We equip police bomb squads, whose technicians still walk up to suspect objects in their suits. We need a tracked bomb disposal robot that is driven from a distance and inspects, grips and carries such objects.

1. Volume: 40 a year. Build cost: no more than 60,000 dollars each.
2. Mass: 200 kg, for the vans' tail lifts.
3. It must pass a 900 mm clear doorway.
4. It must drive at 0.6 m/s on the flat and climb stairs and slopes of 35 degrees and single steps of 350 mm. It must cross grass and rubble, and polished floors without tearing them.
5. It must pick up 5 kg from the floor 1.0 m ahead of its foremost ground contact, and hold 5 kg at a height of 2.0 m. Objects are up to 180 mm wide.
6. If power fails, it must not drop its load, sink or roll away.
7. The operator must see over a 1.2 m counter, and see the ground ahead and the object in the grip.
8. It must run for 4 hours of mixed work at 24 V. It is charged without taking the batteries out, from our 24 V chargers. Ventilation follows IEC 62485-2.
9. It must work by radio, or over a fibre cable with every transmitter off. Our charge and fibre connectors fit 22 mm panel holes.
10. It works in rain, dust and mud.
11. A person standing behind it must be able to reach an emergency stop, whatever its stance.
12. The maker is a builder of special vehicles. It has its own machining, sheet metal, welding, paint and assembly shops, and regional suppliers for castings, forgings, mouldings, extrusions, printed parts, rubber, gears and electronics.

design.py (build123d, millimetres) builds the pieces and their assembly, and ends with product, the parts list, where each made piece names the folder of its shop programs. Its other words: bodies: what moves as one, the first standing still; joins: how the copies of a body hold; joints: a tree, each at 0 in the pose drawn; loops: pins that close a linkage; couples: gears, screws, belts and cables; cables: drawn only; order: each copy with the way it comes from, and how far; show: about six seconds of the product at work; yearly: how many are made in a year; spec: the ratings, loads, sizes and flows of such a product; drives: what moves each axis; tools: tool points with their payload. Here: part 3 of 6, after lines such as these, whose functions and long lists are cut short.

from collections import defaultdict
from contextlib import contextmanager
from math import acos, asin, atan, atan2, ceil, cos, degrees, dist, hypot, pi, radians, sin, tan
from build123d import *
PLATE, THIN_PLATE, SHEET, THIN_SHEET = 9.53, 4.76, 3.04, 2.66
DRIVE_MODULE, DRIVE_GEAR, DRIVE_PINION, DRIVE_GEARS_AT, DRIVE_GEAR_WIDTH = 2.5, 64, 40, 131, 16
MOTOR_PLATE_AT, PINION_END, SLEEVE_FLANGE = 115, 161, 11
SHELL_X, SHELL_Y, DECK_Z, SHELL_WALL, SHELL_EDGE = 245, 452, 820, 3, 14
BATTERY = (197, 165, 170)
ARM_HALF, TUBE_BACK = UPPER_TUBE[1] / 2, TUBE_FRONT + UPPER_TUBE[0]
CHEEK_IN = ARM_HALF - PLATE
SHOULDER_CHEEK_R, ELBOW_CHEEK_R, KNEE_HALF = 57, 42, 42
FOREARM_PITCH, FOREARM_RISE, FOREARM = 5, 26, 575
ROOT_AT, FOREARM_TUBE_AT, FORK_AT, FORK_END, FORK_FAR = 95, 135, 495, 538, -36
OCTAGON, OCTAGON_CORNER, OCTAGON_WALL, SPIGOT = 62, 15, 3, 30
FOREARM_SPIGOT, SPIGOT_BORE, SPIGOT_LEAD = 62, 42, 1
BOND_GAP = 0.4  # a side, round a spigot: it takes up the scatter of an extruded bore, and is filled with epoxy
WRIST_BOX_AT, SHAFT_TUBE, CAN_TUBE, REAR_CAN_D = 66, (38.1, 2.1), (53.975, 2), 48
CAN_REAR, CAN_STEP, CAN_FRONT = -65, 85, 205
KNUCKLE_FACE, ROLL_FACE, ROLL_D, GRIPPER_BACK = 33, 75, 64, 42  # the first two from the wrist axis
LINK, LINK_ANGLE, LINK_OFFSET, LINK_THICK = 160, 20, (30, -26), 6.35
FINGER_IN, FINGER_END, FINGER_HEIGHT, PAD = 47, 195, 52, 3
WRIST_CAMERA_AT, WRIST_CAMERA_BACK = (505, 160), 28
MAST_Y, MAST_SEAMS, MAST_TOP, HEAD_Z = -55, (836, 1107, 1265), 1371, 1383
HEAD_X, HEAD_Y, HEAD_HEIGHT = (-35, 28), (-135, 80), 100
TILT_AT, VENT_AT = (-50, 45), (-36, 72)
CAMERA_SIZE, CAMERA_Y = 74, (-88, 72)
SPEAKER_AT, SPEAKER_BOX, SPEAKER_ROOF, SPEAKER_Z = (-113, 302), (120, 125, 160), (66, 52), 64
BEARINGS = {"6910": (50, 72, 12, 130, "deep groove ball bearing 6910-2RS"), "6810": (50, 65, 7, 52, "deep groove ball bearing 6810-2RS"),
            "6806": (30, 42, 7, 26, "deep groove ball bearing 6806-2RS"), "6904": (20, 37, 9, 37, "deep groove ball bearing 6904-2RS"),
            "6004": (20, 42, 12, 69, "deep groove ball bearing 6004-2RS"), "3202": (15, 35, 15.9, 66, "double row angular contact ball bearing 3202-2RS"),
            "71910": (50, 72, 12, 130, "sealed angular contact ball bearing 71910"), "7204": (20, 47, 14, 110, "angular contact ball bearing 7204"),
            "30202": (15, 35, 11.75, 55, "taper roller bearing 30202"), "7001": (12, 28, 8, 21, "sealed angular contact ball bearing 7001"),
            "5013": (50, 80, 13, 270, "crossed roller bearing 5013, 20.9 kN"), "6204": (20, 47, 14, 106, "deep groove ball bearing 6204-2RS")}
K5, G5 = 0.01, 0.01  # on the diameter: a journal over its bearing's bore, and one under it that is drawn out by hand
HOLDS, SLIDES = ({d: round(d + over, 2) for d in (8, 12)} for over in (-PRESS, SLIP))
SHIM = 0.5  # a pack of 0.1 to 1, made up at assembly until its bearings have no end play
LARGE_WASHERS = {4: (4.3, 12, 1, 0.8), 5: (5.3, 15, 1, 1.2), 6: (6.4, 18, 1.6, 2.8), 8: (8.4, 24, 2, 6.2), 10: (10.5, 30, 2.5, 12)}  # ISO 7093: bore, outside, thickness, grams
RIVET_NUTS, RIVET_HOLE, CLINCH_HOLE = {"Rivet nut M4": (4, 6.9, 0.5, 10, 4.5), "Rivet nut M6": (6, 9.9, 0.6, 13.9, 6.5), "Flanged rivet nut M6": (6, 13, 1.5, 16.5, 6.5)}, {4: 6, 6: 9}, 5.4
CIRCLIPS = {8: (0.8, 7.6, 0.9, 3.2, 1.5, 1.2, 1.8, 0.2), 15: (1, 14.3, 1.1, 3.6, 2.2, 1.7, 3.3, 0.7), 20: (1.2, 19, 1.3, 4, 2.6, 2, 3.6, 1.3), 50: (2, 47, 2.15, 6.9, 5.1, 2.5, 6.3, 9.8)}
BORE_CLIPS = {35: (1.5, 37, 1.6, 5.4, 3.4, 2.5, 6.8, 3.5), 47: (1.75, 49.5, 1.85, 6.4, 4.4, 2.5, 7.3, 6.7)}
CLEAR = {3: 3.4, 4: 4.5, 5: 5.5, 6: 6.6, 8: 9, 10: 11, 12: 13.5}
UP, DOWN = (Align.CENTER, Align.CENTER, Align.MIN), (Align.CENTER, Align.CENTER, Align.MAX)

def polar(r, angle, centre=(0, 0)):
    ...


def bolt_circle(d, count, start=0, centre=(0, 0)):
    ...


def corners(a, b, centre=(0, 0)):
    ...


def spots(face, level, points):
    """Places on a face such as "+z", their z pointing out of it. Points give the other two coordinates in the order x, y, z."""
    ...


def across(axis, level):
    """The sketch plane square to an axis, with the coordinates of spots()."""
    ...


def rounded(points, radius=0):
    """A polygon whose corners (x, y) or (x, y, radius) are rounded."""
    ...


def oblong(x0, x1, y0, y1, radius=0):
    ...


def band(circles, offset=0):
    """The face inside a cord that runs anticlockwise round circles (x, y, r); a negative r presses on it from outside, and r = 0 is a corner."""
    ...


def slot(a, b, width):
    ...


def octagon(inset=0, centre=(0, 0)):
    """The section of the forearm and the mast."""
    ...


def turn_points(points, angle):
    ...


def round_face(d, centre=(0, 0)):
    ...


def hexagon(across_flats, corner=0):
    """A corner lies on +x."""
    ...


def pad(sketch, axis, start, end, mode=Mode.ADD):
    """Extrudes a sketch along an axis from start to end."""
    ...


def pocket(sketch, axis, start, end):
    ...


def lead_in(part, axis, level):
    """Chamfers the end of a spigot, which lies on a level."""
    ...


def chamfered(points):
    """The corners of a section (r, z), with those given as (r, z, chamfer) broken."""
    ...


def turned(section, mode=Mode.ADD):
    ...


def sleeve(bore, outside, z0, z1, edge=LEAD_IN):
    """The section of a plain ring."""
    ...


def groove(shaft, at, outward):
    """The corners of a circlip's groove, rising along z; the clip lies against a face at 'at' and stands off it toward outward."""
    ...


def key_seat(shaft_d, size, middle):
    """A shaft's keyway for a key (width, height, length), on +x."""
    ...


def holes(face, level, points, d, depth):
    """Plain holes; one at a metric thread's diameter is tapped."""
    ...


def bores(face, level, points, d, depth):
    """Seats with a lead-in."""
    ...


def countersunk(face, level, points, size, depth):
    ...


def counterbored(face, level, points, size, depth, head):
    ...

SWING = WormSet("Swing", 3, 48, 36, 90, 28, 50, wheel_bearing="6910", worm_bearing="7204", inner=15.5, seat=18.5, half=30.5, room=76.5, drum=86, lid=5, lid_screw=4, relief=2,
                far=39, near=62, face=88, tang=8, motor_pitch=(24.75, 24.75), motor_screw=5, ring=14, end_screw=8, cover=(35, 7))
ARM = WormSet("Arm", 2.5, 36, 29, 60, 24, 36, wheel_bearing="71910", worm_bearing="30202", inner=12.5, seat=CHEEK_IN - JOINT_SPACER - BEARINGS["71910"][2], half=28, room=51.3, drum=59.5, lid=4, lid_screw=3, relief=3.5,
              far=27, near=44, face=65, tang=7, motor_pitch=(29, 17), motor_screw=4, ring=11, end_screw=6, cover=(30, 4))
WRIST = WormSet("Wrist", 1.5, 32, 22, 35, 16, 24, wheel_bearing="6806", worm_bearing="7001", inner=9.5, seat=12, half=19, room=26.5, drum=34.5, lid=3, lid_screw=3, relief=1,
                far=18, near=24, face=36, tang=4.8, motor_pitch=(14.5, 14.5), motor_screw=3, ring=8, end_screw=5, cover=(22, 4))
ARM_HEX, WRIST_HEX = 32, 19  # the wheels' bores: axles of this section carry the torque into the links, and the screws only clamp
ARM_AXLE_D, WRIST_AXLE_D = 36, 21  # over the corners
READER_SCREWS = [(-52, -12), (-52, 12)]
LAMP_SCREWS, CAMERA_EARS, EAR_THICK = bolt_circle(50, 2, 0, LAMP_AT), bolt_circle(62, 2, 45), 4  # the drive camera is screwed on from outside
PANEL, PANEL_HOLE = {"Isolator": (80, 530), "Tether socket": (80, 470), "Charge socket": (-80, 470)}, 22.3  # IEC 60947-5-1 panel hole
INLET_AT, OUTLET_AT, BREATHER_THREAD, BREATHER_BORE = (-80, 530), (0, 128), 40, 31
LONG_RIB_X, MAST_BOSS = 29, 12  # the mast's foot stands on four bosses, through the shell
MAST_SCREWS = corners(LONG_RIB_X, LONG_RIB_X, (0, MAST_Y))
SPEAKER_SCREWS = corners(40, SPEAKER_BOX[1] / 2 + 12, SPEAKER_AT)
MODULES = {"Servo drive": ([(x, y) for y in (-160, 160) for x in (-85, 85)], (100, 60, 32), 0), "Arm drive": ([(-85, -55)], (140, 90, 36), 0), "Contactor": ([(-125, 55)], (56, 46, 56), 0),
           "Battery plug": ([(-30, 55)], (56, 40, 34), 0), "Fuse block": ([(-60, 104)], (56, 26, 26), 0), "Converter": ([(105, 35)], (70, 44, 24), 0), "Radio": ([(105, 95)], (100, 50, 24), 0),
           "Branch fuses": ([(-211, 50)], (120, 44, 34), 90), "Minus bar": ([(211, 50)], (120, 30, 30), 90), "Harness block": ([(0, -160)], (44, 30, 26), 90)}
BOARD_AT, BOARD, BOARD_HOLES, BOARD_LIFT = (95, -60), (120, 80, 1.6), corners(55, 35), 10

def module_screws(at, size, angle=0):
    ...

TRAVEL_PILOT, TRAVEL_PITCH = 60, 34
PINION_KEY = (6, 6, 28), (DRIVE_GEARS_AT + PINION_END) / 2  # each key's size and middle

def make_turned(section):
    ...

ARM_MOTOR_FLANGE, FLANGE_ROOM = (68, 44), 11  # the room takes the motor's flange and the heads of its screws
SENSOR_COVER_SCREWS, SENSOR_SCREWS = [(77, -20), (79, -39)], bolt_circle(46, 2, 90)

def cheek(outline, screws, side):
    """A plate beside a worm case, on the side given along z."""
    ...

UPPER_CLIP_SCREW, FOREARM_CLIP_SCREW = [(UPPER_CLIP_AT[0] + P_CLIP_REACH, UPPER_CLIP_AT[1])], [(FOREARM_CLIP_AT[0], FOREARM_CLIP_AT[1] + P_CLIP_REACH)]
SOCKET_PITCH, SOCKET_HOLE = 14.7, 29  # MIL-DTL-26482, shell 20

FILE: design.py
# ---------------------------------------------------------------- forearm: from the elbow's axis, x to the right, y forward, z up
BELLY, SPINE, SHAFT_AT = FOREARM_RISE - OCTAGON / 2, FOREARM_RISE + OCTAGON / 2, (WRIST_BOX_AT, FOREARM_RISE + WRIST.centres)
SPIGOT_INSET = OCTAGON_WALL + BOND_GAP
ROOT_SCREWS = corners(10, 20, ((ROOT_AT + FOREARM_TUBE_AT) / 2, FOREARM_RISE))
FORK_SCREWS, WRIST_BOX_SCREWS = corners(11, 18, (FORK_AT + 21, FOREARM_RISE)), [(504, 4), (504, 27), (527, 4), (527, 27)]
BOX_INSIDE = WRIST_BOX_AT - WRIST.half
CLAMP_AT, CLAMP_SCREWS, CLAMP_FOOT = CAN_FRONT + 6, (16, 27), OCTAGON / 2 + 6
STUB_AERIAL_AT, FOREARM_LEADS = (0, 186), {"-x": (215, FOREARM_RISE), "+z": (0, 270)}
STUB_AERIAL_Z = SPINE + RIVET_NUTS["Rivet nut M6"][2]
FLATS = {"+x": 1, "-x": -1, "+z": 1, "-z": -1}
NOSE_AT, CAN_SCREWS_AT, CAN_LEAD_AT = CAN_FRONT - 27, (CAN_FRONT - 12, CAN_STEP + 8), 160
CAN_GROMMET, MOTOR_TURN = 20, 30  # the wrist motor's plug goes in through the can; its socket is turned up, clear of the forearm
CAN_BORE = CAN_TUBE[0] - 2 * CAN_TUBE[1]
CAN_SPIGOT, TUBE_SPIGOT = CAN_BORE - 0.6, SHAFT_TUBE[0] - 2 * SHAFT_TUBE[1] - 0.25  # play for the bores of drawn tubes
PLUG_AT, PLUG_THICK = FOREARM - WRIST.face, 9
WORM_END = PLUG_AT + WRIST.pilot
# Along the shaft tube, as z
CAN_NOSE = chamfered([(14, NOSE_AT, 0.5), (CAN_SPIGOT / 2, NOSE_AT, 0.5), (CAN_SPIGOT / 2, CAN_FRONT - 7), (CAN_TUBE[0] / 2, CAN_FRONT - 7), (CAN_TUBE[0] / 2, CAN_FRONT, 3), (TUBE_SPIGOT / 2, CAN_FRONT),
                      (TUBE_SPIGOT / 2, CAN_FRONT + 25, 0.5), (11, CAN_FRONT + 25), (11, NOSE_AT + 12), (14, NOSE_AT + 12)])
REAR_CAN = [(0, CAN_REAR), (REAR_CAN_D / 2, CAN_REAR, 10), (REAR_CAN_D / 2, CAN_STEP - 5), (CAN_TUBE[0] / 2, CAN_STEP - 2), (CAN_TUBE[0] / 2, CAN_STEP), (CAN_SPIGOT / 2, CAN_STEP),
            (CAN_SPIGOT / 2, CAN_STEP + 14), (21, CAN_STEP + 14), (21, CAN_REAR + 7), (0, CAN_REAR + 7)]
TUBE_PLUG = chamfered([(11, PLUG_AT - PLUG_THICK - 20), (TUBE_SPIGOT / 2, PLUG_AT - PLUG_THICK - 20, 0.5), (TUBE_SPIGOT / 2, PLUG_AT - PLUG_THICK), (25, PLUG_AT - PLUG_THICK, 0.5), (25, PLUG_AT), (13.98, PLUG_AT),
                       (13.98, WORM_END - SHIM, 0.5), (11, WORM_END - SHIM)])
WRIST_SHAFT_D, TANG, JOURNAL_R = 12.7, WRIST.worm_seat - 1.5, (WRIST.worm_journal + K5) / 2
WRIST_SHAFT = chamfered([(0, NOSE_AT + WRIST.pilot), (JOURNAL_R, NOSE_AT + WRIST.pilot, 0.5), (JOURNAL_R, NOSE_AT + 12), (WRIST_SHAFT_D / 2, NOSE_AT + 12), (WRIST_SHAFT_D / 2, WORM_END - 6), (5.9, WORM_END - 6),
                         (5.9, WORM_END + TANG, 0.5), (0, WORM_END + TANG)])
SMALL_MOTOR_SCREWS = corners(*WRIST.motor_pitch)


def flat_spots(along, at, inset=0):
    """A screw in the middle of each main flat of an octagon that runs along y (the forearm) or z (the mast): face, level and points."""
    half = OCTAGON / 2 - inset
    if along == "y":
        return [(f, s * half, [(at, FOREARM_RISE)]) if "x" in f else (f, FOREARM_RISE + s * half, [(0, at)]) for f, s in FLATS.items()]
    return [(f.replace("z", "y"), s * half, [(0, at)]) for f, s in FLATS.items()]


def spigot(part, along, start, way, length=SPIGOT, bore=SPIGOT_BORE):
    """An octagon tube's plug, bonded in, with four tapped holes for the screws that centre and lock it"""
    centre, end = (0, FOREARM_RISE * (along == "y")), start + way * length
    pad(rounded(octagon(SPIGOT_INSET, centre)), along, start, end)
    lead_in(part, along, end)
    holes("+-"[way < 0] + along, end, [centre], bore, length)
    for spot in flat_spots(along, start + way * SPIGOT / 2, SPIGOT_INSET):
        holes(*spot, 4, 10.5)


def octagon_tube(along, start, end):
    centre = (0, FOREARM_RISE * (along == "y"))
    pad(rounded(octagon(0, centre)) - rounded(octagon(OCTAGON_WALL, centre)), along, start, end)
    for spot in flat_spots(along, start + SPIGOT / 2) + flat_spots(along, end - SPIGOT / 2):
        holes(*spot, CLEAR[4], OCTAGON_WALL)


def make_elbow_cheek(side):
    """x forward, y up."""
    with BuildPart() as part:
        cheek(band([(0, 0, ELBOW_CHEEK_R), (ROOT_AT, BELLY, 0)]) + rounded([(0, 0), (ROOT_AT, BELLY), (FOREARM_TUBE_AT, BELLY), (FOREARM_TUBE_AT, SPINE), (ROOT_AT - 10, SPINE), polar(ELBOW_CHEEK_R, 100)]), ROOT_SCREWS, side)
        if side < 0:
            holes("-z", -ARM_HALF, FOREARM_CLIP_SCREW, 5, PLATE)
    return part.part


def make_forearm_root():
    with BuildPart() as part:
        pad(oblong(-CHEEK_IN, CHEEK_IN, BELLY, SPINE), "y", ROOT_AT, FOREARM_TUBE_AT)
        spigot(part, "y", FOREARM_TUBE_AT, 1, FOREARM_SPIGOT)
        holes("+y", FOREARM_TUBE_AT, [(0, FOREARM_RISE)], 28, 34)
        holes("+z", SPINE, [STUB_AERIAL_AT], 14, OCTAGON / 2)  # for the aerial's rivet nut
        holes("+x", CHEEK_IN, ROOT_SCREWS, 6, 16)
        holes("-x", -CHEEK_IN, ROOT_SCREWS, 6, 16)
    return part.part


def forearm_lead(face):
    return face, {"-x": -OCTAGON / 2, "+z": SPINE}[face], [FOREARM_LEADS[face]]


def make_forearm_tube():
    with BuildPart() as part:
        octagon_tube("y", FOREARM_TUBE_AT, FORK_AT)
        for face in FOREARM_LEADS:
            holes(*forearm_lead(face), 14, OCTAGON_WALL)
        holes("+z", SPINE, [STUB_AERIAL_AT], RIVET_HOLE[6], OCTAGON_WALL)
        holes("+x", OCTAGON / 2, [(CLAMP_AT, z) for z in CLAMP_SCREWS], RIVET_HOLE[4], OCTAGON_WALL)
    return part.part


def make_wrist_fork():
    with BuildPart() as part:
        pad(rounded([(FORK_FAR, BELLY), (BOX_INSIDE, BELLY), (BOX_INSIDE, 36), (OCTAGON / 2, SPINE), (FORK_FAR, SPINE)]), "y", FORK_AT, FORK_END)
        spigot(part, "y", FORK_AT, -1, FOREARM_SPIGOT)
        holes("+y", FORK_END, [(0, FOREARM_RISE)], 28, FORK_END - FORK_AT)
        holes("+x", BOX_INSIDE, WRIST_BOX_SCREWS, 5, 16)
        holes("-x", FORK_FAR, FORK_SCREWS, 5, 16)
    return part.part


def can_screws(at):
    return [("+x", [(0, at)]), ("-y", [(0, at)])]


def make_can_nose():
    with BuildPart() as part:
        turned(CAN_NOSE)
        holes("-z", NOSE_AT, turn_points(SMALL_MOTOR_SCREWS, MOTOR_TURN), 3, 10.5)
        for face, points in can_screws(CAN_SCREWS_AT[0]):
            holes(face, float(face[0] + "1") * CAN_BORE / 2, points, 3, 9)
    return part.part


def make_motor_can():
    with BuildPart() as part:
        pad(round_face(CAN_TUBE[0]) - round_face(CAN_BORE), "z", CAN_STEP, CAN_FRONT - 7)
        for face, points in can_screws(CAN_SCREWS_AT[0]) + can_screws(CAN_SCREWS_AT[1]):
            holes(face, float(face[0] + "1") * CAN_TUBE[0] / 2, points, CLEAR[3], 3)
        with Locations(Rot(0, 0, MOTOR_TURN)):
            holes("-x", -CAN_TUBE[0] / 2, [(0, CAN_LEAD_AT)], CAN_GROMMET, 6)
    return part.part


def make_rear_can():
    with BuildPart() as part:
        turned(REAR_CAN)
        for face, points in can_screws(CAN_SCREWS_AT[1]):
            holes(face, float(face[0] + "1") * CAN_BORE / 2, points, 3, 5)
    return part.part


def make_shaft_tube():
    with BuildPart() as part:
        pad(round_face(SHAFT_TUBE[0]) - round_face(SHAFT_TUBE[0] - 2 * SHAFT_TUBE[1]), "z", CAN_FRONT, PLUG_AT - PLUG_THICK)
    return part.part


def make_tube_plug():
    with BuildPart() as part:
        turned(TUBE_PLUG)
        counterbored("-z", PLUG_AT - PLUG_THICK, SMALL_MOTOR_SCREWS, 3, PLUG_THICK, 3.5)
    return part.part


def make_wrist_shaft():
    flat = WRIST.tang / 2 - 0.05
    with BuildPart() as part:
        turned(WRIST_SHAFT)
        WRIST.tang_slot(NOSE_AT + WRIST.pilot)
        pocket(round_face(14) - oblong(-flat, flat, -8, 8), "z", WORM_END - 0.2, WORM_END + TANG)
    return part.part


def make_tube_clamp():
    """x to the right, y up."""
    flat = OCTAGON / 2 + RIVET_NUTS["Rivet nut M4"][2]
    with BuildPart() as part:
        pad(round_face(52, SHAFT_AT) + rounded([(flat, 11, 0), (CLAMP_FOOT, 11, 2), (CLAMP_FOOT, 33, 2), (WRIST_BOX_AT, 40, 0), (42, 62, 0), (flat, 42, 0)]), "z", -PLATE / 2, PLATE / 2)
        holes("+z", PLATE / 2, [SHAFT_AT], SHAFT_TUBE[0] + 0.3, PLATE)
        holes("+x", CLAMP_FOOT, [(z, 0) for z in CLAMP_SCREWS], CLEAR[4], CLAMP_FOOT - flat)
        holes("+x", WRIST_BOX_AT + 26, [(SHAFT_AT[1], 0)], 4, 8)
    return part.part


# ---------------------------------------------------------------- wrist and gripper
WASHER = 1.9
LINKS_AT, ROLL_BACK, ROLL_FRONT = WRIST.hub + WASHER, bolt_circle(52, 4, 45), bolt_circle(30, 4, 45)
WRIST_AXLE_BORE, WRIST_AXLE_END = 9, LINKS_AT + LINK_THICK - 0.5
WRIST_AXLE = chamfered([(WRIST_AXLE_BORE / 2, -WRIST_AXLE_END), (WRIST_AXLE_D / 2, -WRIST_AXLE_END, 0.5), (WRIST_AXLE_D / 2, WRIST_AXLE_END, 0.5), (WRIST_AXLE_BORE / 2, WRIST_AXLE_END)])
ROLL_BORE = 10  # the grip motor's lead runs through the wrist on both its axes
GRIP_AT, GRIPPER_SCREWS = ROLL_FACE + THIN_PLATE + GRIPPER_BACK, corners(46, 10)
KNUCKLE_X, KNUCKLE_PLATE, KNUCKLE_ARMS = (FORK_FAR + 1, BOX_INSIDE - WASHER), 8, (10, 21)
KNUCKLE_SOCKET = 2 * (WRIST_AXLE_END - LINKS_AT) + 0.3  # the depth that the axle stands in
WRIST_CAMERA_SCREWS = [(WRIST_CAMERA_AT[0], WRIST_CAMERA_AT[1] + s * 9) for s in (-1, 1)]
PIN_CLIP = LINKS_AT + LINK_THICK + 0.15
PIN_D, PIN_END = 7.938, PIN_CLIP + 2.5  # drawn bar, in reamed 8 holes
LINK_PIN = chamfered([(0, -PIN_END), (PIN_D / 2, -PIN_END, 0.5), *((min(r, PIN_D / 2), z) for s in (-1, 1) for r, z in groove(8, s * PIN_CLIP, s)), (PIN_D / 2, PIN_END, 0.5), (0, PIN_END)])
LINK_CAP_HEIGHT = 14
LINK_CAP = chamfered([(0, 0), (21.5, 0, 0.5), (21.5, LINK_CAP_HEIGHT, 2), (0, LINK_CAP_HEIGHT)])
TONGUE, FINGER_SCREWS, FINGER_KINK, FINGER_THICK = 10, [(28, 0), (50, 0)], (66, 120), 9


def make_wrist_box():
    """x up, y forward."""
    side = WRIST.centres + WRIST.half
    with BuildPart() as part:
        pad(band([(0, 0, WRIST.drum), (9, -WRIST.face, 0), (side, -WRIST.face, 0), (side - 6, 25, 6)]), "z", -WRIST.half, WRIST.half)
        pad(rounded([(-31, -79, 6), (9, -79, 6), (9, 0, 0), (0.05 - WRIST.drum, -1.5, 0)]), "z", -WRIST.half, WRIST.half)
        WRIST.wheel_room()
        WRIST.worm_room()
        counterbored("-z", -WRIST.half, [(z - FOREARM_RISE, y - FOREARM) for y, z in WRIST_BOX_SCREWS], 5, 2 * WRIST.half, 14)
    return part.part


def make_wheel_washer():
    with BuildPart() as part:
        pad(round_face(35) - round_face(WRIST_AXLE_D + 0.5), "z", 0, WASHER)
    return part.part


def make_wrist_cap():
    with BuildPart() as part:
        pad(round_face(2 * WRIST.drum - 3), "z", 0, THIN_PLATE)
        countersunk("+z", THIN_PLATE, [(0, 0)], 6, THIN_PLATE)
    return part.part

def make_knuckle():
    far, near, back, half = *KNUCKLE_X, KNUCKLE_FACE - KNUCKLE_PLATE, ROLL_D / 2
    with BuildPart() as part:
        pad(band([(0, 0, 20), (back, -half, 0), (KNUCKLE_FACE, -half, 0), (KNUCKLE_FACE, half, 0), (back, half, 0)]), "x", far, near)
        pocket(oblong(far + KNUCKLE_ARMS[0], near - KNUCKLE_ARMS[1], -40, 40), "y", -30, back)
        pocket(hexagon(WRIST_HEX, 2.5), "x", near - KNUCKLE_SOCKET, near)
        holes("+x", near, [(0, 0)], 6, KNUCKLE_ARMS[1])
        holes("-x", far, [(0, 0)], HOLDS[8], KNUCKLE_ARMS[0])
        holes("+y", KNUCKLE_FACE, ROLL_BACK, CLEAR[4], KNUCKLE_PLATE)
        holes("+y", KNUCKLE_FACE, [(0, 0)], 36, KNUCKLE_PLATE)
    return part.part


def make_wrist_cheek():
    """x forward, y up"""
    with BuildPart() as part:
        pad(band([(FORK_AT + 4, BELLY + 4, 4), (FORK_END, BELLY, 0), (FOREARM, FOREARM_RISE, 16), (FORK_END, SPINE, 0), (FORK_AT + 4, SPINE - 4, 4)]), "z", -PLATE, 0)
        holes("+z", 0, [(FOREARM, FOREARM_RISE)], 12, PLATE)
        holes("+z", 0, FORK_SCREWS, CLEAR[5], PLATE)
    return part.part


def make_camera_post():
    y, z = WRIST_CAMERA_AT
    with BuildPart() as part:
        pad(rounded([(y - 12, -2), (y + 12, -2), (y + 12, z + 26), (y - 26, z + 26), (y - 26, 70)], 5), "z", -THIN_PLATE, 0)
        holes("+z", 0, FORK_SCREWS[:2], CLEAR[5], THIN_PLATE)
        holes("+z", 0, WRIST_CAMERA_SCREWS, CLEAR[4], THIN_PLATE)
    return part.part


def make_gripper_flange():
    with BuildPart() as part:
        pad(oblong(-54, 54, -WRIST.half, WRIST.half, 5), "z", 0, THIN_PLATE)
        countersunk("+z", THIN_PLATE, ROLL_FRONT, 4, THIN_PLATE)
        holes("+z", THIN_PLATE, GRIPPER_SCREWS, CLEAR[4], THIN_PLATE)
        holes("+z", THIN_PLATE, [(0, 0)], 7, THIN_PLATE)
    return part.part


def make_gripper_body():
    """From the first wheel's axis; forward is -y."""
    apart, out, back = 2 * WRIST.centres, LINK_OFFSET[0], -LINK_OFFSET[1]
    pivots, ear = [(apart + out, back), (-out, back)], GRIPPER_BACK - back
    with BuildPart() as part:
        pad(band([(0, 0, WRIST.drum), (10, -WRIST.face, 0), (apart - 10, -WRIST.face, 0), (apart, 0, WRIST.drum), *((x + s * 7, y, ear) for (x, y), s in zip(pivots, (-1, 1)))]), "z", -WRIST.half, WRIST.half)
        WRIST.wheel_room()
        WRIST.wheel_room(at=apart)
        WRIST.worm_room()
        holes("+z", WRIST.half, pivots, 8, 2 * WRIST.half)
        pocket(slot((WRIST.centres, GRIPPER_BACK - 5), (WRIST.centres, GRIPPER_BACK + 10), 11), "z", -WRIST.half, 4)  # for the motor's lead
        holes("+y", GRIPPER_BACK, [(WRIST.centres + x, z) for x, z in GRIPPER_SCREWS], 4, 12)
    return part.part


def make_drive_link():
    with BuildPart() as part:
        pad(band([(0, 0, 17.5), (LINK, 0, 9)]), "z", 0, LINK_THICK)
        pocket(hexagon(WRIST_HEX), "z", 0, LINK_THICK)
        holes("+z", LINK_THICK, [(LINK, 0)], 8, LINK_THICK)
    return part.part


def make_link_cap(nut):
    """The upper one takes the head of the screw through the axle, and the lower one its thread."""
    with BuildPart() as part:
        turned(LINK_CAP)
        if nut:
            holes("+z", LINK_CAP_HEIGHT, [(0, 0)], 6, LINK_CAP_HEIGHT)
        else:
            counterbored("+z", LINK_CAP_HEIGHT, [(0, 0)], 6, LINK_CAP_HEIGHT, LINK_CAP_HEIGHT - 4)
    return part.part


def make_guide_link():
    with BuildPart() as part:
        pad(slot((0, 0), (LINK, 0), 18), "z", 0, LINK_THICK)
        holes("+z", LINK_THICK, [(0, 0), (LINK, 0)], 8, LINK_THICK)
    return part.part


def make_carrier():
    """From the drive link's pin: x outward, y forward."""
    half, end = LINKS_AT - 0.15, FINGER_KINK[0] - 4
    with BuildPart() as part:
        pad(band([(0, 0, TONGUE), (*LINK_OFFSET, TONGUE), (TONGUE + 9, 14, -9), (TONGUE, 20, 0), (-TONGUE, 20, 0)]), "z", -half, half)
        pad(oblong(-TONGUE, TONGUE, 14, end), "z", -FINGER_HEIGHT / 2, FINGER_HEIGHT / 2)
        holes("+z", half, [(0, 0), LINK_OFFSET], 8, 2 * half)
        counterbored("+x", TONGUE, FINGER_SCREWS, 5, 2 * TONGUE, 4)
    return part.part


def make_finger():
    face = [(-TONGUE - FINGER_THICK, 14, 0), (-TONGUE - FINGER_THICK, FINGER_KINK[0] - 2, 12), (PAD - FINGER_IN, FINGER_KINK[1] - 2, 12), (PAD - FINGER_IN, FINGER_END, 0)]
    back = [(PAD + FINGER_THICK - FINGER_IN, FINGER_END, 2), (PAD + FINGER_THICK - FINGER_IN, FINGER_KINK[1], 12), (-TONGUE, FINGER_KINK[0], 12), (-TONGUE, 14, 0)]
    with BuildPart() as part:
        pad(rounded(face + back), "z", -FINGER_HEIGHT / 2, FINGER_HEIGHT / 2)
        for z in (-14, 0, 14):
            pocket(slot((FINGER_KINK[0] + 2, z), (FINGER_END - 9, z), 6.4), "x", -FINGER_IN, 0)
        holes("+x", -TONGUE, FINGER_SCREWS, 5, FINGER_THICK)
    return part.part


def make_finger_pad():
    with BuildPart() as part:
        pad(oblong(FINGER_KINK[1] + 2, FINGER_END, 1 - FINGER_HEIGHT / 2, FINGER_HEIGHT / 2 - 1, 3), "z", 0, PAD)
    return part.part


# ---------------------------------------------------------------- mast, head and speaker
JOINER, PAN_FACE, PAN_SEAL = 2, MAST_SEAMS[2] - SPIGOT, (12, 22, 7)
PAN_LIP = MAST_TOP - PAN_SEAL[2]
PAN_BEARINGS = (PAN_FACE + WRIST.pilot, PAN_LIP - WRIST.worm_seat)
MAST_PLUG_AT, GREASE_HOLES = (0, 1175), [(0, 1320), (0, 1350)]
HUB_D, HUB_THICK, HUB_SCREWS, PAN_SPINDLE_D = 44, 10, bolt_circle(30, 3, 60), 15.875
PAN_SPINDLE = chamfered([(0, PAN_BEARINGS[0]), (JOURNAL_R, PAN_BEARINGS[0], 0.5), (JOURNAL_R, PAN_BEARINGS[0] + 8), (PAN_SPINDLE_D / 2, PAN_BEARINGS[0] + 8), (PAN_SPINDLE_D / 2, PAN_BEARINGS[1]),
                         (JOURNAL_R, PAN_BEARINGS[1]), (JOURNAL_R, HEAD_Z - HUB_THICK, 0.5), (3.99, HEAD_Z - HUB_THICK), (3.99, HEAD_Z, 0.5), (0, HEAD_Z)])
HEAD_HUB = sleeve(8, HUB_D, -HUB_THICK, 0)
HEAD_RIM, HEAD_WALL = HEAD_X[0] + THIN_SHEET, 4
HEAD_SCREWS = [(y, z) for y in (HEAD_Y[0] + 5, HEAD_Y[1] - 5) for z in (5, HEAD_HEIGHT - 5)]
TILT_SCREWS = [(a, b) for a in (-35, 13) for b in (-15, 15)]  # on the gearbox
VIDEO_SCREWS, FAN_SCREWS = [(-22, z) for z in (44, 58, 72)], corners(16, 16, VENT_AT)
FILTER_THICK, HEAD_OUTLETS = 1.5, [(x, y) for x in (-18, -6) for y in range(-95, -50, 11)]  # the fan blows in through a filter, and out downward
WINDOW, HEAD_PLATE = (58, 3), (-30, 25, 32, 94)
SERVICE_HOLE = (0, 58)  # to the video unit's service socket
HEAD_AERIAL_AT, HEAD_PLUGS = (-20, -113), {"+y": (HEAD_Y[1], [(-10, 50)]), "-z": (0, [(5, 58)])}
CAMERA_X = HEAD_X[1] + 1 + HUB_THICK + CAMERA_SIZE / 2
CAMERA_SCREWS, CAMERA_BLOCK_SCREWS = corners(28, 28), bolt_circle(40, 2)
CAMERA_SPACER = 20  # room behind the zoom camera for its socket's contacts and wires
FOOT_BED, FOOT_SINK = 0.5, 5.5  # sealant between the mast's foot and the shell, and the depth of its screws' heads
SPEAKER_WALL, SPEAKER_BOLTS, ROOF_AERIALS = 4, bolt_circle(104, 4, 45, (0, SPEAKER_Z)), [(0, -8), (-16, 16)]


def make_mast_foot():
    bosses, deck = [(x, y - MAST_Y) for x, y in MAST_SCREWS], DECK_Z - SHELL_WALL
    with BuildPart() as part:
        pad(round_face(100), "z", DECK_Z + FOOT_BED, MAST_SEAMS[0])
        pad(Sketch([round_face(MAST_BOSS, at) for at in bosses]), "z", deck, DECK_Z + FOOT_BED)
        spigot(part, "z", MAST_SEAMS[0], 1)
        holes("-z", DECK_Z, [(0, 0)], SPIGOT_BORE, MAST_SEAMS[0] - DECK_Z)
        counterbored("+z", MAST_SEAMS[0], bosses, 5, MAST_SEAMS[0] - deck, FOOT_SINK)
    return part.part


def make_lower_mast():
    with BuildPart() as part:
        octagon_tube("z", MAST_SEAMS[0], MAST_SEAMS[1] - JOINER)
    return part.part


def make_mast_joiner():
    with BuildPart() as part:
        pad(rounded(octagon()) - round_face(SPIGOT_BORE), "z", MAST_SEAMS[1] - JOINER, MAST_SEAMS[1] + JOINER)
        for way in (-1, 1):
            spigot(part, "z", MAST_SEAMS[1] + way * JOINER, way)
    return part.part


def make_upper_mast():
    with BuildPart() as part:
        octagon_tube("z", MAST_SEAMS[1] + JOINER, MAST_SEAMS[2])
        holes("+y", OCTAGON / 2, [MAST_PLUG_AT], 12, OCTAGON_WALL)
    return part.part


def make_pan_housing():
    """Its spigot is bedded in sealant, not bonded, so that it comes out with its motor."""
    with BuildPart() as part:
        pad(rounded(octagon()), "z", MAST_SEAMS[2], MAST_TOP)
        spigot(part, "z", MAST_SEAMS[2], -1, bore=WRIST.tunnel)
        bores("-z", PAN_FACE, [(0, 0)], WRIST.tunnel, PAN_LIP - PAN_FACE)
        bores("+z", MAST_TOP, [(0, 0)], *PAN_SEAL[1:])
        holes("-z", PAN_FACE, SMALL_MOTOR_SCREWS, 3, 10.5)
        holes("-y", -OCTAGON / 2, GREASE_HOLES, 10, 20)
    return part.part


def make_pan_spindle():
    with BuildPart() as part:
        turned(PAN_SPINDLE)
        WRIST.tang_slot(PAN_BEARINGS[0])
        pocket(oblong(3, 8, -5, 5), "z", HEAD_Z - HUB_THICK + 1, HEAD_Z)
    return part.part


def make_head_hub():
    with BuildPart() as part:
        turned(HEAD_HUB)
        counterbored("-z", -HUB_THICK, HUB_SCREWS, 4, HUB_THICK, 4.4)
        holes("+x", HUB_D / 2, [(0, -HUB_THICK / 2)], 4, HUB_D / 2 - 3)
    return part.part


def make_head_box():
    """From the pan axis and its own underside."""
    far, (front, rear) = HEAD_X[1], HEAD_Y
    with BuildPart() as part:
        pad(oblong(front, rear, 0, HEAD_HEIGHT, 2), "x", HEAD_RIM, far)
        pocket(rounded([(front + 5, 8), (rear - 5, 8), (rear - 5, HEAD_HEIGHT - 5), (front + 5, HEAD_HEIGHT - 5)], 13), "x", HEAD_RIM, far - HEAD_WALL)
        holes("-x", HEAD_RIM, HEAD_SCREWS, 3, 10)
        holes("+x", far, [TILT_AT], 14, HEAD_WALL)
        countersunk("+x", far, [(TILT_AT[0] - a, TILT_AT[1] + b) for a, b in TILT_SCREWS], 4, HEAD_WALL)
        holes("-z", 0, HUB_SCREWS, 4, 8)
        holes("-z", 0, HEAD_OUTLETS, 7, 8)
        holes("-y", front, VIDEO_SCREWS, CLEAR[3], 5)
        holes("-y", front, [SERVICE_HOLE], 22, 5)
        holes("+z", HEAD_HEIGHT, [HEAD_AERIAL_AT], 6, 5)
        for face, (level, points) in HEAD_PLUGS.items():
            holes(face, level, points, 12, 8)
    return part.part


def make_head_plate():
    """On the head's front, bedded in sealant; x across, y up."""
    with BuildPart() as part:
        pad(oblong(*HEAD_PLATE, 2), "z", 0, THIN_SHEET)
        holes("+z", THIN_SHEET, VIDEO_SCREWS, CLEAR[3], THIN_SHEET)
    return part.part


def make_head_cover():
    """x backward, y up."""
    with BuildPart() as part:
        pad(oblong(*HEAD_Y, 0, HEAD_HEIGHT, 2), "z", 0, THIN_SHEET)
        for k in range(3):
            pocket(Location(VENT_AT, 120 * k + 90) * ((round_face(39) - round_face(9)) & rounded([(2, 0), polar(40, -60, (2, 0)), (50, 0), polar(40, 60, (2, 0))])), "z", 0, THIN_SHEET)
        countersunk("-z", 0, HEAD_SCREWS + FAN_SCREWS, 3, THIN_SHEET)
    return part.part


def camera_outline():
    return oblong(-CAMERA_SIZE / 2, CAMERA_SIZE / 2, -CAMERA_SIZE / 2, CAMERA_SIZE / 2, 8)


def make_camera_housing():
    """From the tilt axis. Both ends are bedded on it in sealant, and the window is bonded behind the bezel."""
    front, rear = CAMERA_Y[0] + THIN_PLATE, CAMERA_Y[1] - THIN_PLATE
    with BuildPart() as part:
        pad(camera_outline(), "y", front, rear)
        holes("+y", rear, [(0, 0)], 60, rear - front)
        holes("+y", rear, CAMERA_SCREWS, 4, 12)
        holes("-y", front, CAMERA_SCREWS, 4, 12)
        holes("-x", -CAMERA_SIZE / 2, HUB_SCREWS, 4, 14)
    return part.part


def make_camera_end(window):
    with BuildPart() as part:
        pad(camera_outline(), "z", 0, THIN_PLATE)
        countersunk("+z", THIN_PLATE, CAMERA_SCREWS, 4, THIN_PLATE)
        holes("+z", THIN_PLATE, [(0, 0)], 52 if window else 12, THIN_PLATE)
        if not window:
            holes("+z", THIN_PLATE, CAMERA_BLOCK_SCREWS, CLEAR[4], THIN_PLATE)
    return part.part


def make_speaker_housing():
    (width, depth, eaves), (top, rise) = SPEAKER_BOX, SPEAKER_ROOF

    def house(inset):
        plan = lambda w, d, z: across("z", z) * oblong(inset - w / 2, w / 2 - inset, inset - d / 2, d / 2 - inset, 6 - inset)
        return [plan(width, depth, 0), plan(width, depth, eaves - inset / 4), plan(top + inset / 2, top + inset / 2, eaves + rise - inset)]

    with BuildPart() as part:
        loft(house(0), ruled=True)
        pad(oblong(-width / 2 + 6, width / 2 - 6, -depth / 2 - 19, depth / 2 + 19, 6), "z", 0, 5)
        loft(house(SPEAKER_WALL), ruled=True, mode=Mode.SUBTRACT)
        holes("-y", -depth / 2, [(0, SPEAKER_Z)], 94, SPEAKER_WALL)
        holes("-y", -depth / 2, SPEAKER_BOLTS, 4, SPEAKER_WALL)
        holes("+y", depth / 2, [OUTLET_AT], BREATHER_THREAD + 0.5, SPEAKER_WALL)
        holes("+z", 5, [(x - SPEAKER_AT[0], y - SPEAKER_AT[1]) for x, y in SPEAKER_SCREWS], 4.7, 5)
        holes("+z", eaves + rise, ROOF_AERIALS, CLEAR[6], SPEAKER_WALL)
    return part.part


# ---------------------------------------------------------------- bought parts: their outsides and mountings
CAP_HEAD, BUTTON_HEAD = {3: 5.5, 4: 7, 5: 8.5, 6: 10, 8: 13, 10: 16}, {3: 5.7, 4: 7.6, 5: 9.5, 6: 10.5, 8: 14}
HEX_KEY = {3: (2.5, 2), 4: (3, 2.5), 5: (4, 3), 6: (5, 4), 8: (6, 5), 10: (8, 6)}
CAP, BUTTON, FLUSH, GRUB = "ISO4762", "ISO7380", "ISO10642", "ISO4026"
# Gear motors, ordered with their flanges, pilots and shaft ends to these drawings: body diameter, length, flange, flange thickness
TRAVEL_MOTOR, SWING_MOTOR, ARM_MOTOR = (80, 260, (86, 86), 11), (60, 210, (60, 60), 8), (56, 106, ARM_MOTOR_FLANGE, 6)
WRIST_MOTOR, SMALL_MOTOR = (32, 170, (36, 36), 5), (32, 90, (36, 36), 5)
# Their keyed sockets, each drawn with its plug: face, level, place, diameter, length
MOTOR_PLUGS = {"Travel": [("+y", 38, (0, -242), 26, 36), ("+y", 38, (0, -214), 16, 28)], "Swing": [("+y", 28, (0, -195), 22, 32), ("+y", 28, (0, -172), 16, 28)],
               "Arm": [("-z", -ARM_MOTOR[1], (0, 0), 15, 24)], "Grip": [("-y", -14.5, (0, -16), 9, 14)],
               "Pan": [("-z", -SMALL_MOTOR[1], (0, 0), 12, 20)], "Roll": [("-z", 0, (0, 11.5), 10, 16)], "Tilt": [("-y", -14.5, (-62, -16.5), 9, 10)]}
WRIST_SOCKET, PLUG_OUTLET = 20.5, (19, 20)  # its face from the motor's axis; its plug's outlet, above that face and to the side
POLE_X, POLE_Y, POLE_HEIGHT = 70, BATTERY[1] - 20, 6  # from the middle of the pair
ISOLATOR_STUDS = [(x, -32) for x in (-13, 13)]  # M10
ENCODER_AT, ENCODER_D = -50, 64
ROLL_OUTPUT, GUARD_FLOOR = (44, 12), 1.5


def stack(*steps, bore=0):
    """A round body from (diameter, z0, z1) steps, each starting where the last ended."""
    turned([(bore / 2, steps[0][1]), *(p for d, z0, z1 in steps for p in ((d / 2, z0), (d / 2, z1))), (bore / 2, steps[-1][2])])


def make_round(*steps, bore=0):
    with BuildPart() as part:
        stack(*steps, bore=bore)
    return part.part


def make_screw(standard, d, length):
    r, tip = d / 2, [(0, -length), (0.38 * d, -length), (d / 2, 0.12 * d - length)]
    head = {CAP: lambda: [(r, 0), (CAP_HEAD[d] / 2, 0), (CAP_HEAD[d] / 2, 0.9 * d), (CAP_HEAD[d] / 2 - 0.1 * d, d)],
            BUTTON: lambda: [(r, 0), (BUTTON_HEAD[d] / 2, 0), (BUTTON_HEAD[d] / 2, 0.08 * d), (0.38 * BUTTON_HEAD[d], 0.35 * d), (0.2 * BUTTON_HEAD[d], 0.55 * d)],
            FLUSH: lambda: [(r, -0.62 * d), (1.12 * d, 0)], GRUB: lambda: [(r, 0)]}[standard]()
    top = head[-1][1]
    with BuildPart() as part:
        turned(tip + head + [(0, top)])
        pocket(hexagon(d / 2 if standard == GRUB else HEX_KEY[d][standard != CAP]), "z", top - (0.55 if standard == CAP else 0.35) * d, top)
    return part.part


def make_nut(d, across_flats, height):
    with BuildPart() as part:
        pad(hexagon(across_flats) - round_face(d), "z", 0, height)
    return part.part


def make_large_washer(d):
    bore, outside, thick, _ = LARGE_WASHERS[d]
    return make_round((outside, 0, thick), bore=bore)


def make_rivet_nut(d, head, height, length, threaded):
    with BuildPart() as part:
        stack((RIVET_HOLE[d], -length, 0), (head, 0, height), bore=d)
        holes("+z", height, [(0, 0)], 1.2 * d, height + length - threaded)
    return part.part


def make_ring(size, outer):
    bore, outside, width = BEARINGS[size][:3]
    r, depth, gap = (bore + outside) / 4, (outside - bore) / 10, 0.02 * outer
    race = [(r + gap, 0), (r + gap, width / 4 - gap), (r + depth + gap, width / 4 - gap), (r + depth + gap, 3 * width / 4 + gap), (r + gap, 3 * width / 4 + gap), (r + gap, width)]
    seat = (outside if outer else bore) / 2
    return make_turned(chamfered([*race, (seat, width, 0.3), (seat, 0, 0.3)]))


# The 30202 inside: widths of its cone and cup, corner radius, its rollers, the slants of the cup's race and of the rollers, where these meet, and how far from there the rollers lie
CONE_WIDTH, CUP_WIDTH, TAPER_CORNER, TAPER_ROLLER, TAPER_ROLLERS = ARM.ring, 10, 0.6, 4.7, 14
CUP_SLANT, ROLLER_SLANT, TAPER_APEX, TAPER_REACH = 13.134, 11.067, -57.987, 65.118


def make_taper_cup():
    """Its back lies on z = 0."""
    with BuildPart() as part:
        Cylinder(BEARINGS["30202"][1] / 2, CUP_WIDTH, align=UP)
        fillet(part.edges().filter_by(GeomType.CIRCLE).sort_by(Axis.Z)[0], TAPER_CORNER)
        Cone(*(0.04 + (z - TAPER_APEX) * tan(radians(CUP_SLANT)) for z in (0, CUP_WIDTH)), CUP_WIDTH, align=UP, mode=Mode.SUBTRACT)
    return part.part


def make_taper_cone():
    """With its rollers and their cage."""
    bore, outside, width = BEARINGS["30202"][:3]
    half, length, front = radians(CUP_SLANT - ROLLER_SLANT), 0.68 * CONE_WIDTH, width - CONE_WIDTH
    low, high = width - 0.87 * CONE_WIDTH, width - 0.19 * CONE_WIDTH
    race = [((z - TAPER_APEX) * tan(radians(ROLLER_SLANT) - half) + 0.05, z) for z in (low, high)]
    lip, rib = race[0][0] + 0.12 * TAPER_ROLLER, race[1][0] + 0.35 * TAPER_ROLLER
    cage, flare = (bore + outside) / 4 + 0.2 * TAPER_ROLLER, 0.41 * CONE_WIDTH * tan(radians(ROLLER_SLANT))
    with BuildPart() as part:
        with Locations((0, 0, (low + high) / 2)):
            for r, mode in ((cage, Mode.ADD), (cage - 0.12 * TAPER_ROLLER, Mode.SUBTRACT)):
                Cone(r - flare, r + flare, 0.82 * CONE_WIDTH, mode=mode)
        with Locations(*[Rot(0, 0, 360 * k / TAPER_ROLLERS) * Pos(0, 0, TAPER_APEX) * Rot(0, ROLLER_SLANT, 0) * Pos(0, 0, TAPER_REACH) for k in range(TAPER_ROLLERS)]):
            Cone(*((TAPER_REACH + s * length / 2) * tan(half) for s in (-1, 1)), length)
        turned([(bore / 2, front), (lip, front), (lip, low), *race, (rib, high), (rib, width), (bore / 2, width, TAPER_CORNER)])
    return part.part


def make_circlip(shaft):
    thick, d, _, lug, back, hole, gap, _ = CIRCLIPS[shaft]
    r, eye = d / 2, gap / 2 + hole
    with BuildPart() as part:
        with BuildSketch() as flat:
            with Locations((0, 0.2 * back)):
                Circle(r + 0.8 * back)
            with Locations((-eye, -0.6 * r), (eye, -0.6 * r)):
                Rectangle(2 * hole, r + lug, align=(Align.CENTER, Align.MAX))
            Circle(r + lug, mode=Mode.INTERSECT)
            Circle(r, mode=Mode.SUBTRACT)
            Rectangle(gap, r + 2 * lug, align=(Align.CENTER, Align.MAX), mode=Mode.SUBTRACT)
            fillet(flat.vertices(), 0.15 * back)
            with Locations(*[(x, -((r + lug - hole) ** 2 - eye ** 2) ** 0.5) for x in (-eye, eye)]):
                Circle(hole / 2, mode=Mode.SUBTRACT)
        extrude(amount=thick)
    return part.part


def make_bore_clip(bore):
    thick, d, _, lug, back, hole, gap, _ = BORE_CLIPS[bore]
    r, eye = d / 2, gap / 2 + hole
    reach = r - lug + hole
    with BuildPart() as part:
        with BuildSketch() as flat:
            Circle(r + back)
            with Locations((0, -0.2 * back)):
                Circle(r - 0.8 * back, mode=Mode.SUBTRACT)
            with Locations(Location((0, 0), degrees(asin(eye / reach))) * Pos(-gap / 4, -r)):
                Rectangle(2 * hole + gap / 2, 2 * lug)
            mirror(about=Plane.YZ)
            Circle(r, mode=Mode.INTERSECT)
            Rectangle(gap, d, align=(Align.CENTER, Align.MAX), mode=Mode.SUBTRACT)
            fillet(flat.vertices(), 0.2 * back)
            with Locations(*[(x, -(reach ** 2 - eye ** 2) ** 0.5) for x in (-eye, eye)]):
                Circle(hole / 2, mode=Mode.SUBTRACT)
        extrude(amount=thick)
    return part.part


def make_key(width, height, length):
    """It lies along z, on +x."""
    with BuildPart() as part:
        pad(slot((0, (width - length) / 2), (0, (length - width) / 2), width), "x", 0, height)
    return part.part


def make_seal(shaft, outside, width, grip=0):
    """With a grip, the lip is drawn free: so much smaller than what it sits on."""
    lip = (shaft - grip) / 2
    return make_turned([(lip, width - 1), (lip, 1), (shaft / 2 + 1, 0), (outside / 2, 0), (outside / 2, width), (shaft / 2 + 1, width)])


def make_end_cover(d, width):
    """A steel cup in rubber; its open side is on z = 0."""
    return make_turned(chamfered([(0, width), (d / 2, width, 0.3), (d / 2, 0, 0.5), (d / 2 - 1.5, 0), (d / 2 - 1.5, width - 1), (0, width - 1)]))


def make_dust_seal(shaft, outside, width):
    """Type AS, with its garter spring; the dust lip is at z = 0."""
    r, room = shaft / 2, (outside - shaft) / 2
    ring = [(0.93, 0), (1, 0.1), (1, 0.9), (0.93, 1), (0.76, 1), (0.72, 0.95), (0.72, 0.28)]
    lip = [(0.3, 0.28), (0.25, 0.42), (0.3, 0.56), (0.3, 0.76), (0.36, 0.8), (0.36, 0.88), (0.3, 0.95), (0.23, 0.95), (0, 0.72), (0.205, 0.28), (0.22, 0)]
    sized = lambda points, across_it: [(r + a * across_it, b * width) for a, b in points]
    section = rounded(sized(ring, room) + sized(lip, width)) + round_face(0.14 * width, (r + 0.34 * width, 0.66 * width)) + rounded(sized([(0.25, 0.02), (0.25, 0.2), (0, 0.1), (0, 0.04)], width))
    with BuildPart() as part:
        revolve(Plane.XZ * section, Axis.Z)
    return part.part


def motor_plugs(name):
    for face, level, at, d, length in MOTOR_PLUGS.get(name, ()):
        with Locations(*spots(face, level, [at])):
            Cylinder(d / 2, 0.6 * length, align=UP)
            Cylinder(0.4 * d, length, align=UP)


def motor_body(name, d, length, flange, thick, pitch, screw):
    pad(oblong(-flange[0] / 2, flange[0] / 2, -flange[1] / 2, flange[1] / 2, 4) + round_face(d), "z", -thick, 0)
    stack((d - 2, -length, -0.78 * length), (d, -0.78 * length, -0.44 * length), (d - 1, -0.44 * length, -0.42 * length), (d, -0.42 * length, -thick))
    holes("+z", 0, corners(*pitch), CLEAR[screw], thick)
    motor_plugs(name)


def make_gearmotor(kind, name, sizes):
    """Its flange lies on z = 0. The pilot of a small one also holds the near bearing, through a shim."""
    with BuildPart() as part:
        motor_body(name, *sizes, kind.motor_pitch, kind.motor_screw)
        stack((kind.tunnel - 0.04, 0, 4 if kind.clip else kind.pilot - SHIM), bore=kind.tunnel - 5)
        holes("+z", 0, [(0, 0)], kind.worm_journal + 0.06, 15)
    return part.part


def make_wrist_motor():
    """Its M12 socket stays inside the can's bore."""
    at = (0, CAN_LEAD_AT - NOSE_AT)
    with BuildPart() as part:
        add(make_gearmotor(WRIST, "Wrist", WRIST_MOTOR))
        pad(round_face(15, at), "x", -WRIST_SOCKET, -12)
        holes("-x", -WRIST_SOCKET, [at], 12, 8)
    return part.part


def make_motor_plug():
    height, reach = PLUG_OUTLET
    with BuildPart() as part:
        stack((12, -7, 0), (15, 0, 13), (13, 13, height + 6))
        pad(round_face(10, (0, height)), "x", 0, reach)
    return part.part


def make_tang_shaft(kind):
    pilot, half = kind.pilot, kind.tang / 2 - 0.03
    with BuildPart() as part:
        stack((kind.worm_journal, -14.9, pilot - 0.2))
        pad(oblong(-half, half, -0.4 * kind.worm_journal, 0.4 * kind.worm_journal), "z", pilot - 0.2, pilot + kind.worm_seat - 1.5)
    return part.part


def make_travel_motor():
    with BuildPart() as part:
        motor_body("Travel", *TRAVEL_MOTOR, (TRAVEL_PITCH, TRAVEL_PITCH), 6)
        stack((TRAVEL_PILOT - 0.04, 0, 6))
        holes("+z", 6, [(0, 0)], 26.06, 36)
    return part.part


def make_travel_shaft():
    seat, end = DRIVE_GEARS_AT - MOTOR_PLATE_AT, PINION_END - MOTOR_PLATE_AT
    with BuildPart() as part:
        turned(chamfered([(0, -29.9), (13, -29.9), (13, seat), (10, seat), *groove(20, end, 1), (10, end + 4, 0.5), (0, end + 4)]))
        key_seat(20, PINION_KEY[0], PINION_KEY[1] - MOTOR_PLATE_AT)
    return part.part


def make_roll_actuator():
    with BuildPart() as part:
        stack((ROLL_D, 0, 16), (ROLL_D - 2, 16, 18), (ROLL_D, 18, ROLL_FACE - KNUCKLE_FACE - 3), bore=ROLL_BORE)
        holes("+z", ROLL_FACE - KNUCKLE_FACE, [(0, 0)], ROLL_OUTPUT[0] + 0.06, ROLL_OUTPUT[1] + 0.1)
        holes("-z", 0, ROLL_BACK, 4, 10)
        motor_plugs("Roll")
    return part.part


def make_roll_output():
    with BuildPart() as part:
        stack((ROLL_OUTPUT[0], -ROLL_OUTPUT[1], 0), bore=ROLL_BORE)
        holes("+z", 0, ROLL_FRONT, 4, 10)
    return part.part


def make_tilt_motor():
    with BuildPart() as part:
        pad(oblong(-40, 18, -20, 20, 4), "z", -33, 0)
        pad(round_face(31.5, (0, -16.5)), "x", -92, -40)
        stack((13, 0, 1))
        holes("+z", 1, [(0, 0)], 8.06, 21)
        holes("+z", 0, TILT_SCREWS, 4, 6)
        motor_plugs("Tilt")
    return part.part


def make_tilt_shaft():
    with BuildPart() as part:
        stack((7.98, -19.9, 15))
        pocket(oblong(3, 5, -5, 5), "z", 3, 15)
    return part.part


def make_encoder_reader():
    with BuildPart() as part:
        pad(oblong(-60, -ENCODER_D / 2 - 0.5, -18, 18, 2), "z", ENCODER_AT, -SWING.half)
        holes("-z", ENCODER_AT, READER_SCREWS, CLEAR[3], 20)
    return part.part


def make_angle_sensor():
    with BuildPart() as part:
        pad(slot(*SENSOR_SCREWS, 10), "z", 0, 3)
        stack((36, 0, 14))
        holes("+z", 3, SENSOR_SCREWS, CLEAR[3], 3)
    return part.part


def make_battery():
    x, y, z = BATTERY
    with BuildPart() as part:
        pad(oblong(-x / 2, x / 2, -y / 2, y / 2, 5), "z", 0, z)
        for s in (-1, 1):
            pad(round_face(16, (s * POLE_X, POLE_Y - y / 2)), "z", z, z + POLE_HEIGHT)
            holes("+z", z + POLE_HEIGHT, [(s * POLE_X, POLE_Y - y / 2)], 6, 12)
    return part.part


def make_main_fuse():
    """Its bar is screwed to the battery's plus pole, and carries the fuse on a stud."""
    with BuildPart() as part:
        pad(oblong(-10, 40, -11, 11, 3), "z", 0, 3)
        pad(oblong(15, 37, -10, 10, 2), "z", 3, 20)
        pad(round_face(8, (26, 0)), "z", 20, 34)
        holes("+z", 3, [(0, 0)], CLEAR[6], 3)
    return part.part


def make_isolator():
    """Its shoulder lies behind the panel, on z = 0."""
    with BuildPart() as part:
        stack((52, -48, 0), (22, 0, 14), (14, 14, 38))
        for at in ISOLATOR_STUDS:
            pad(round_face(18, at), "y", 10, 28)
            pad(round_face(10, at), "y", 28, 46)
    return part.part


def make_module(name):
    """A cased unit with two ears and a row of plug-in terminals."""
    x, y, z = size = MODULES[name][1]
    with BuildPart() as part:
        pad(oblong(-x / 2 - 11, x / 2 + 11, -y / 2, y / 2, 2), "z", 0, 3)
        pad(oblong(-x / 2, x / 2, -y / 2, y / 2, 2), "z", 3, z - 8)
        pad(oblong(-x / 2 + 4, x / 2 - 4, -5, 5), "z", z - 8, z)
        holes("+z", 3, module_screws((0, 0), size), CLEAR[4], 3)
    return part.part


def make_control_board():
    with BuildPart() as part:
        pad(oblong(-BOARD[0] / 2, BOARD[0] / 2, -BOARD[1] / 2, BOARD[1] / 2), "z", 0, BOARD[2])
        holes("+z", BOARD[2], BOARD_HOLES, 3.2, BOARD[2])
    return part.part


def optic(d, length, window):
    """A lamp or camera in a round case, its back on z = 0."""
    return [(0, 0), (d / 2 - 2, 0), (d / 2 - 2, length - 14), (d / 2, length - 14), (d / 2, length, 1), (window / 2, length), (window / 2 - 2, length - 6), (0, length - 4)]


def make_optic(d, length, window, screws):
    with BuildPart() as part:
        turned(optic(d, length, window))
        holes("-z", 0, screws, 4, 12)
    return part.part


def make_drive_camera():
    with BuildPart() as part:
        turned(optic(50, 90, 38))
        pad(slot(*CAMERA_EARS, 11), "z", 0, EAR_THICK)
        holes("+z", EAR_THICK, CAMERA_EARS, CLEAR[4], EAR_THICK)
    return part.part


def make_wrist_camera():
    """Its foot lies on x = 0."""
    with BuildPart() as part:
        add(make_turned(optic(50, 55, 38)).moved(Location(Plane((26, -WRIST_CAMERA_BACK, 0), z_dir=(0, 1, 0)))))
        pad(oblong(-14, 14, -15, 15, 3), "x", 0, 12)
        holes("-x", 0, [(0, z - WRIST_CAMERA_AT[1]) for _, z in WRIST_CAMERA_SCREWS], 4, 10)
    return part.part


def make_video_unit():
    with BuildPart() as part:
        pad(oblong(-28, 14, 24, 80, 2), "y", HEAD_Y[0] + 5, HEAD_Y[0] + 30)
        holes("-y", HEAD_Y[0] + 5, VIDEO_SCREWS, 3, 8)
    return part.part


def make_fan():
    with BuildPart() as part:
        pad(oblong(-20, 20, -20, 20, 2), "z", 0, 10)
        pocket(round_face(38) - round_face(20) - [Rot(0, 0, a) * oblong(0, 19.5, -5, 5) for a in range(0, 360, 72)], "z", 0, 10)
        holes("-z", 0, corners(16, 16), 3, 10)
    return part.part


def make_fan_filter():
    with BuildPart() as part:
        pad(oblong(-20, 20, -20, 20, 2), "z", 0, FILTER_THICK)
        holes("-z", 0, [(0, 0)], 38, FILTER_THICK - 0.5)
        holes("-z", 0, corners(16, 16), CLEAR[3], FILTER_THICK)
    return part.part

def make_speaker():
    with BuildPart() as part:
        turned([(0, -48), (32, -48), (32, -32), (46, -18), (46, 0), (57, 0), (57, 6, 1.5), (48, 6), (30, -18), (15, -22), (15, -6), (9, 0), (0, 0)])
        holes("-z", 0, [(x, z - SPEAKER_Z) for x, z in SPEAKER_BOLTS], CLEAR[3], 6)
    return part.part


def make_rubber_aerial():
    with BuildPart() as part:
        stack((6, -12, 0), (16, 0, 12))
        with Locations(Location((0, 0, 8), (0, 25, 0))):
            Cone(6, 10, 200, align=UP)
            with Locations((0, 0, 199)):
                Sphere(10)
    return part.part


def make_harness_socket():
    with BuildPart() as part:
        pad(oblong(-18.25, 18.25, -18.25, 18.25, 3), "z", 0, 3)
        stack((SOCKET_HOLE - 0.4, -9, 0), (31.75, 0, 12), (35, 12, 26), (28, 26, 34))
        pad(round_face(30, (0, 36)), "x", -17, 26)
        pad(round_face(20, (0, 36)), "x", 26, 44)
        holes("+z", 3, corners(SOCKET_PITCH, SOCKET_PITCH), CLEAR[3], 3)
    return part.part


def make_breather():
    with BuildPart() as part:
        turned(chamfered([(0, 17), (BREATHER_BORE / 2, 17), (BREATHER_BORE / 2, -12), (BREATHER_THREAD / 2, -12), (BREATHER_THREAD / 2, 0), (25, 0), (25, 20, 2), (0, 20)]))
        for angle in (0, 60, 120):
            pocket(Rot(0, 0, angle) * oblong(-30, 30, -6.5, 6.5), "z", 5, 15)
    return part.part


def make_stop_guard():
    return make_turned(chamfered([(PANEL_HOLE / 2, 0), (26, 0), (33, 30), (33, 36, 0.5), (30.5, 36, 0.5), (30.5, 30), (24, GUARD_FLOOR), (PANEL_HOLE / 2, GUARD_FLOOR)]))


P_CLIP_WIDTH, P_CLIP_BAND, P_CLIP_LINER, P_CLIP_END = 12, 0.8, 1.5, 19
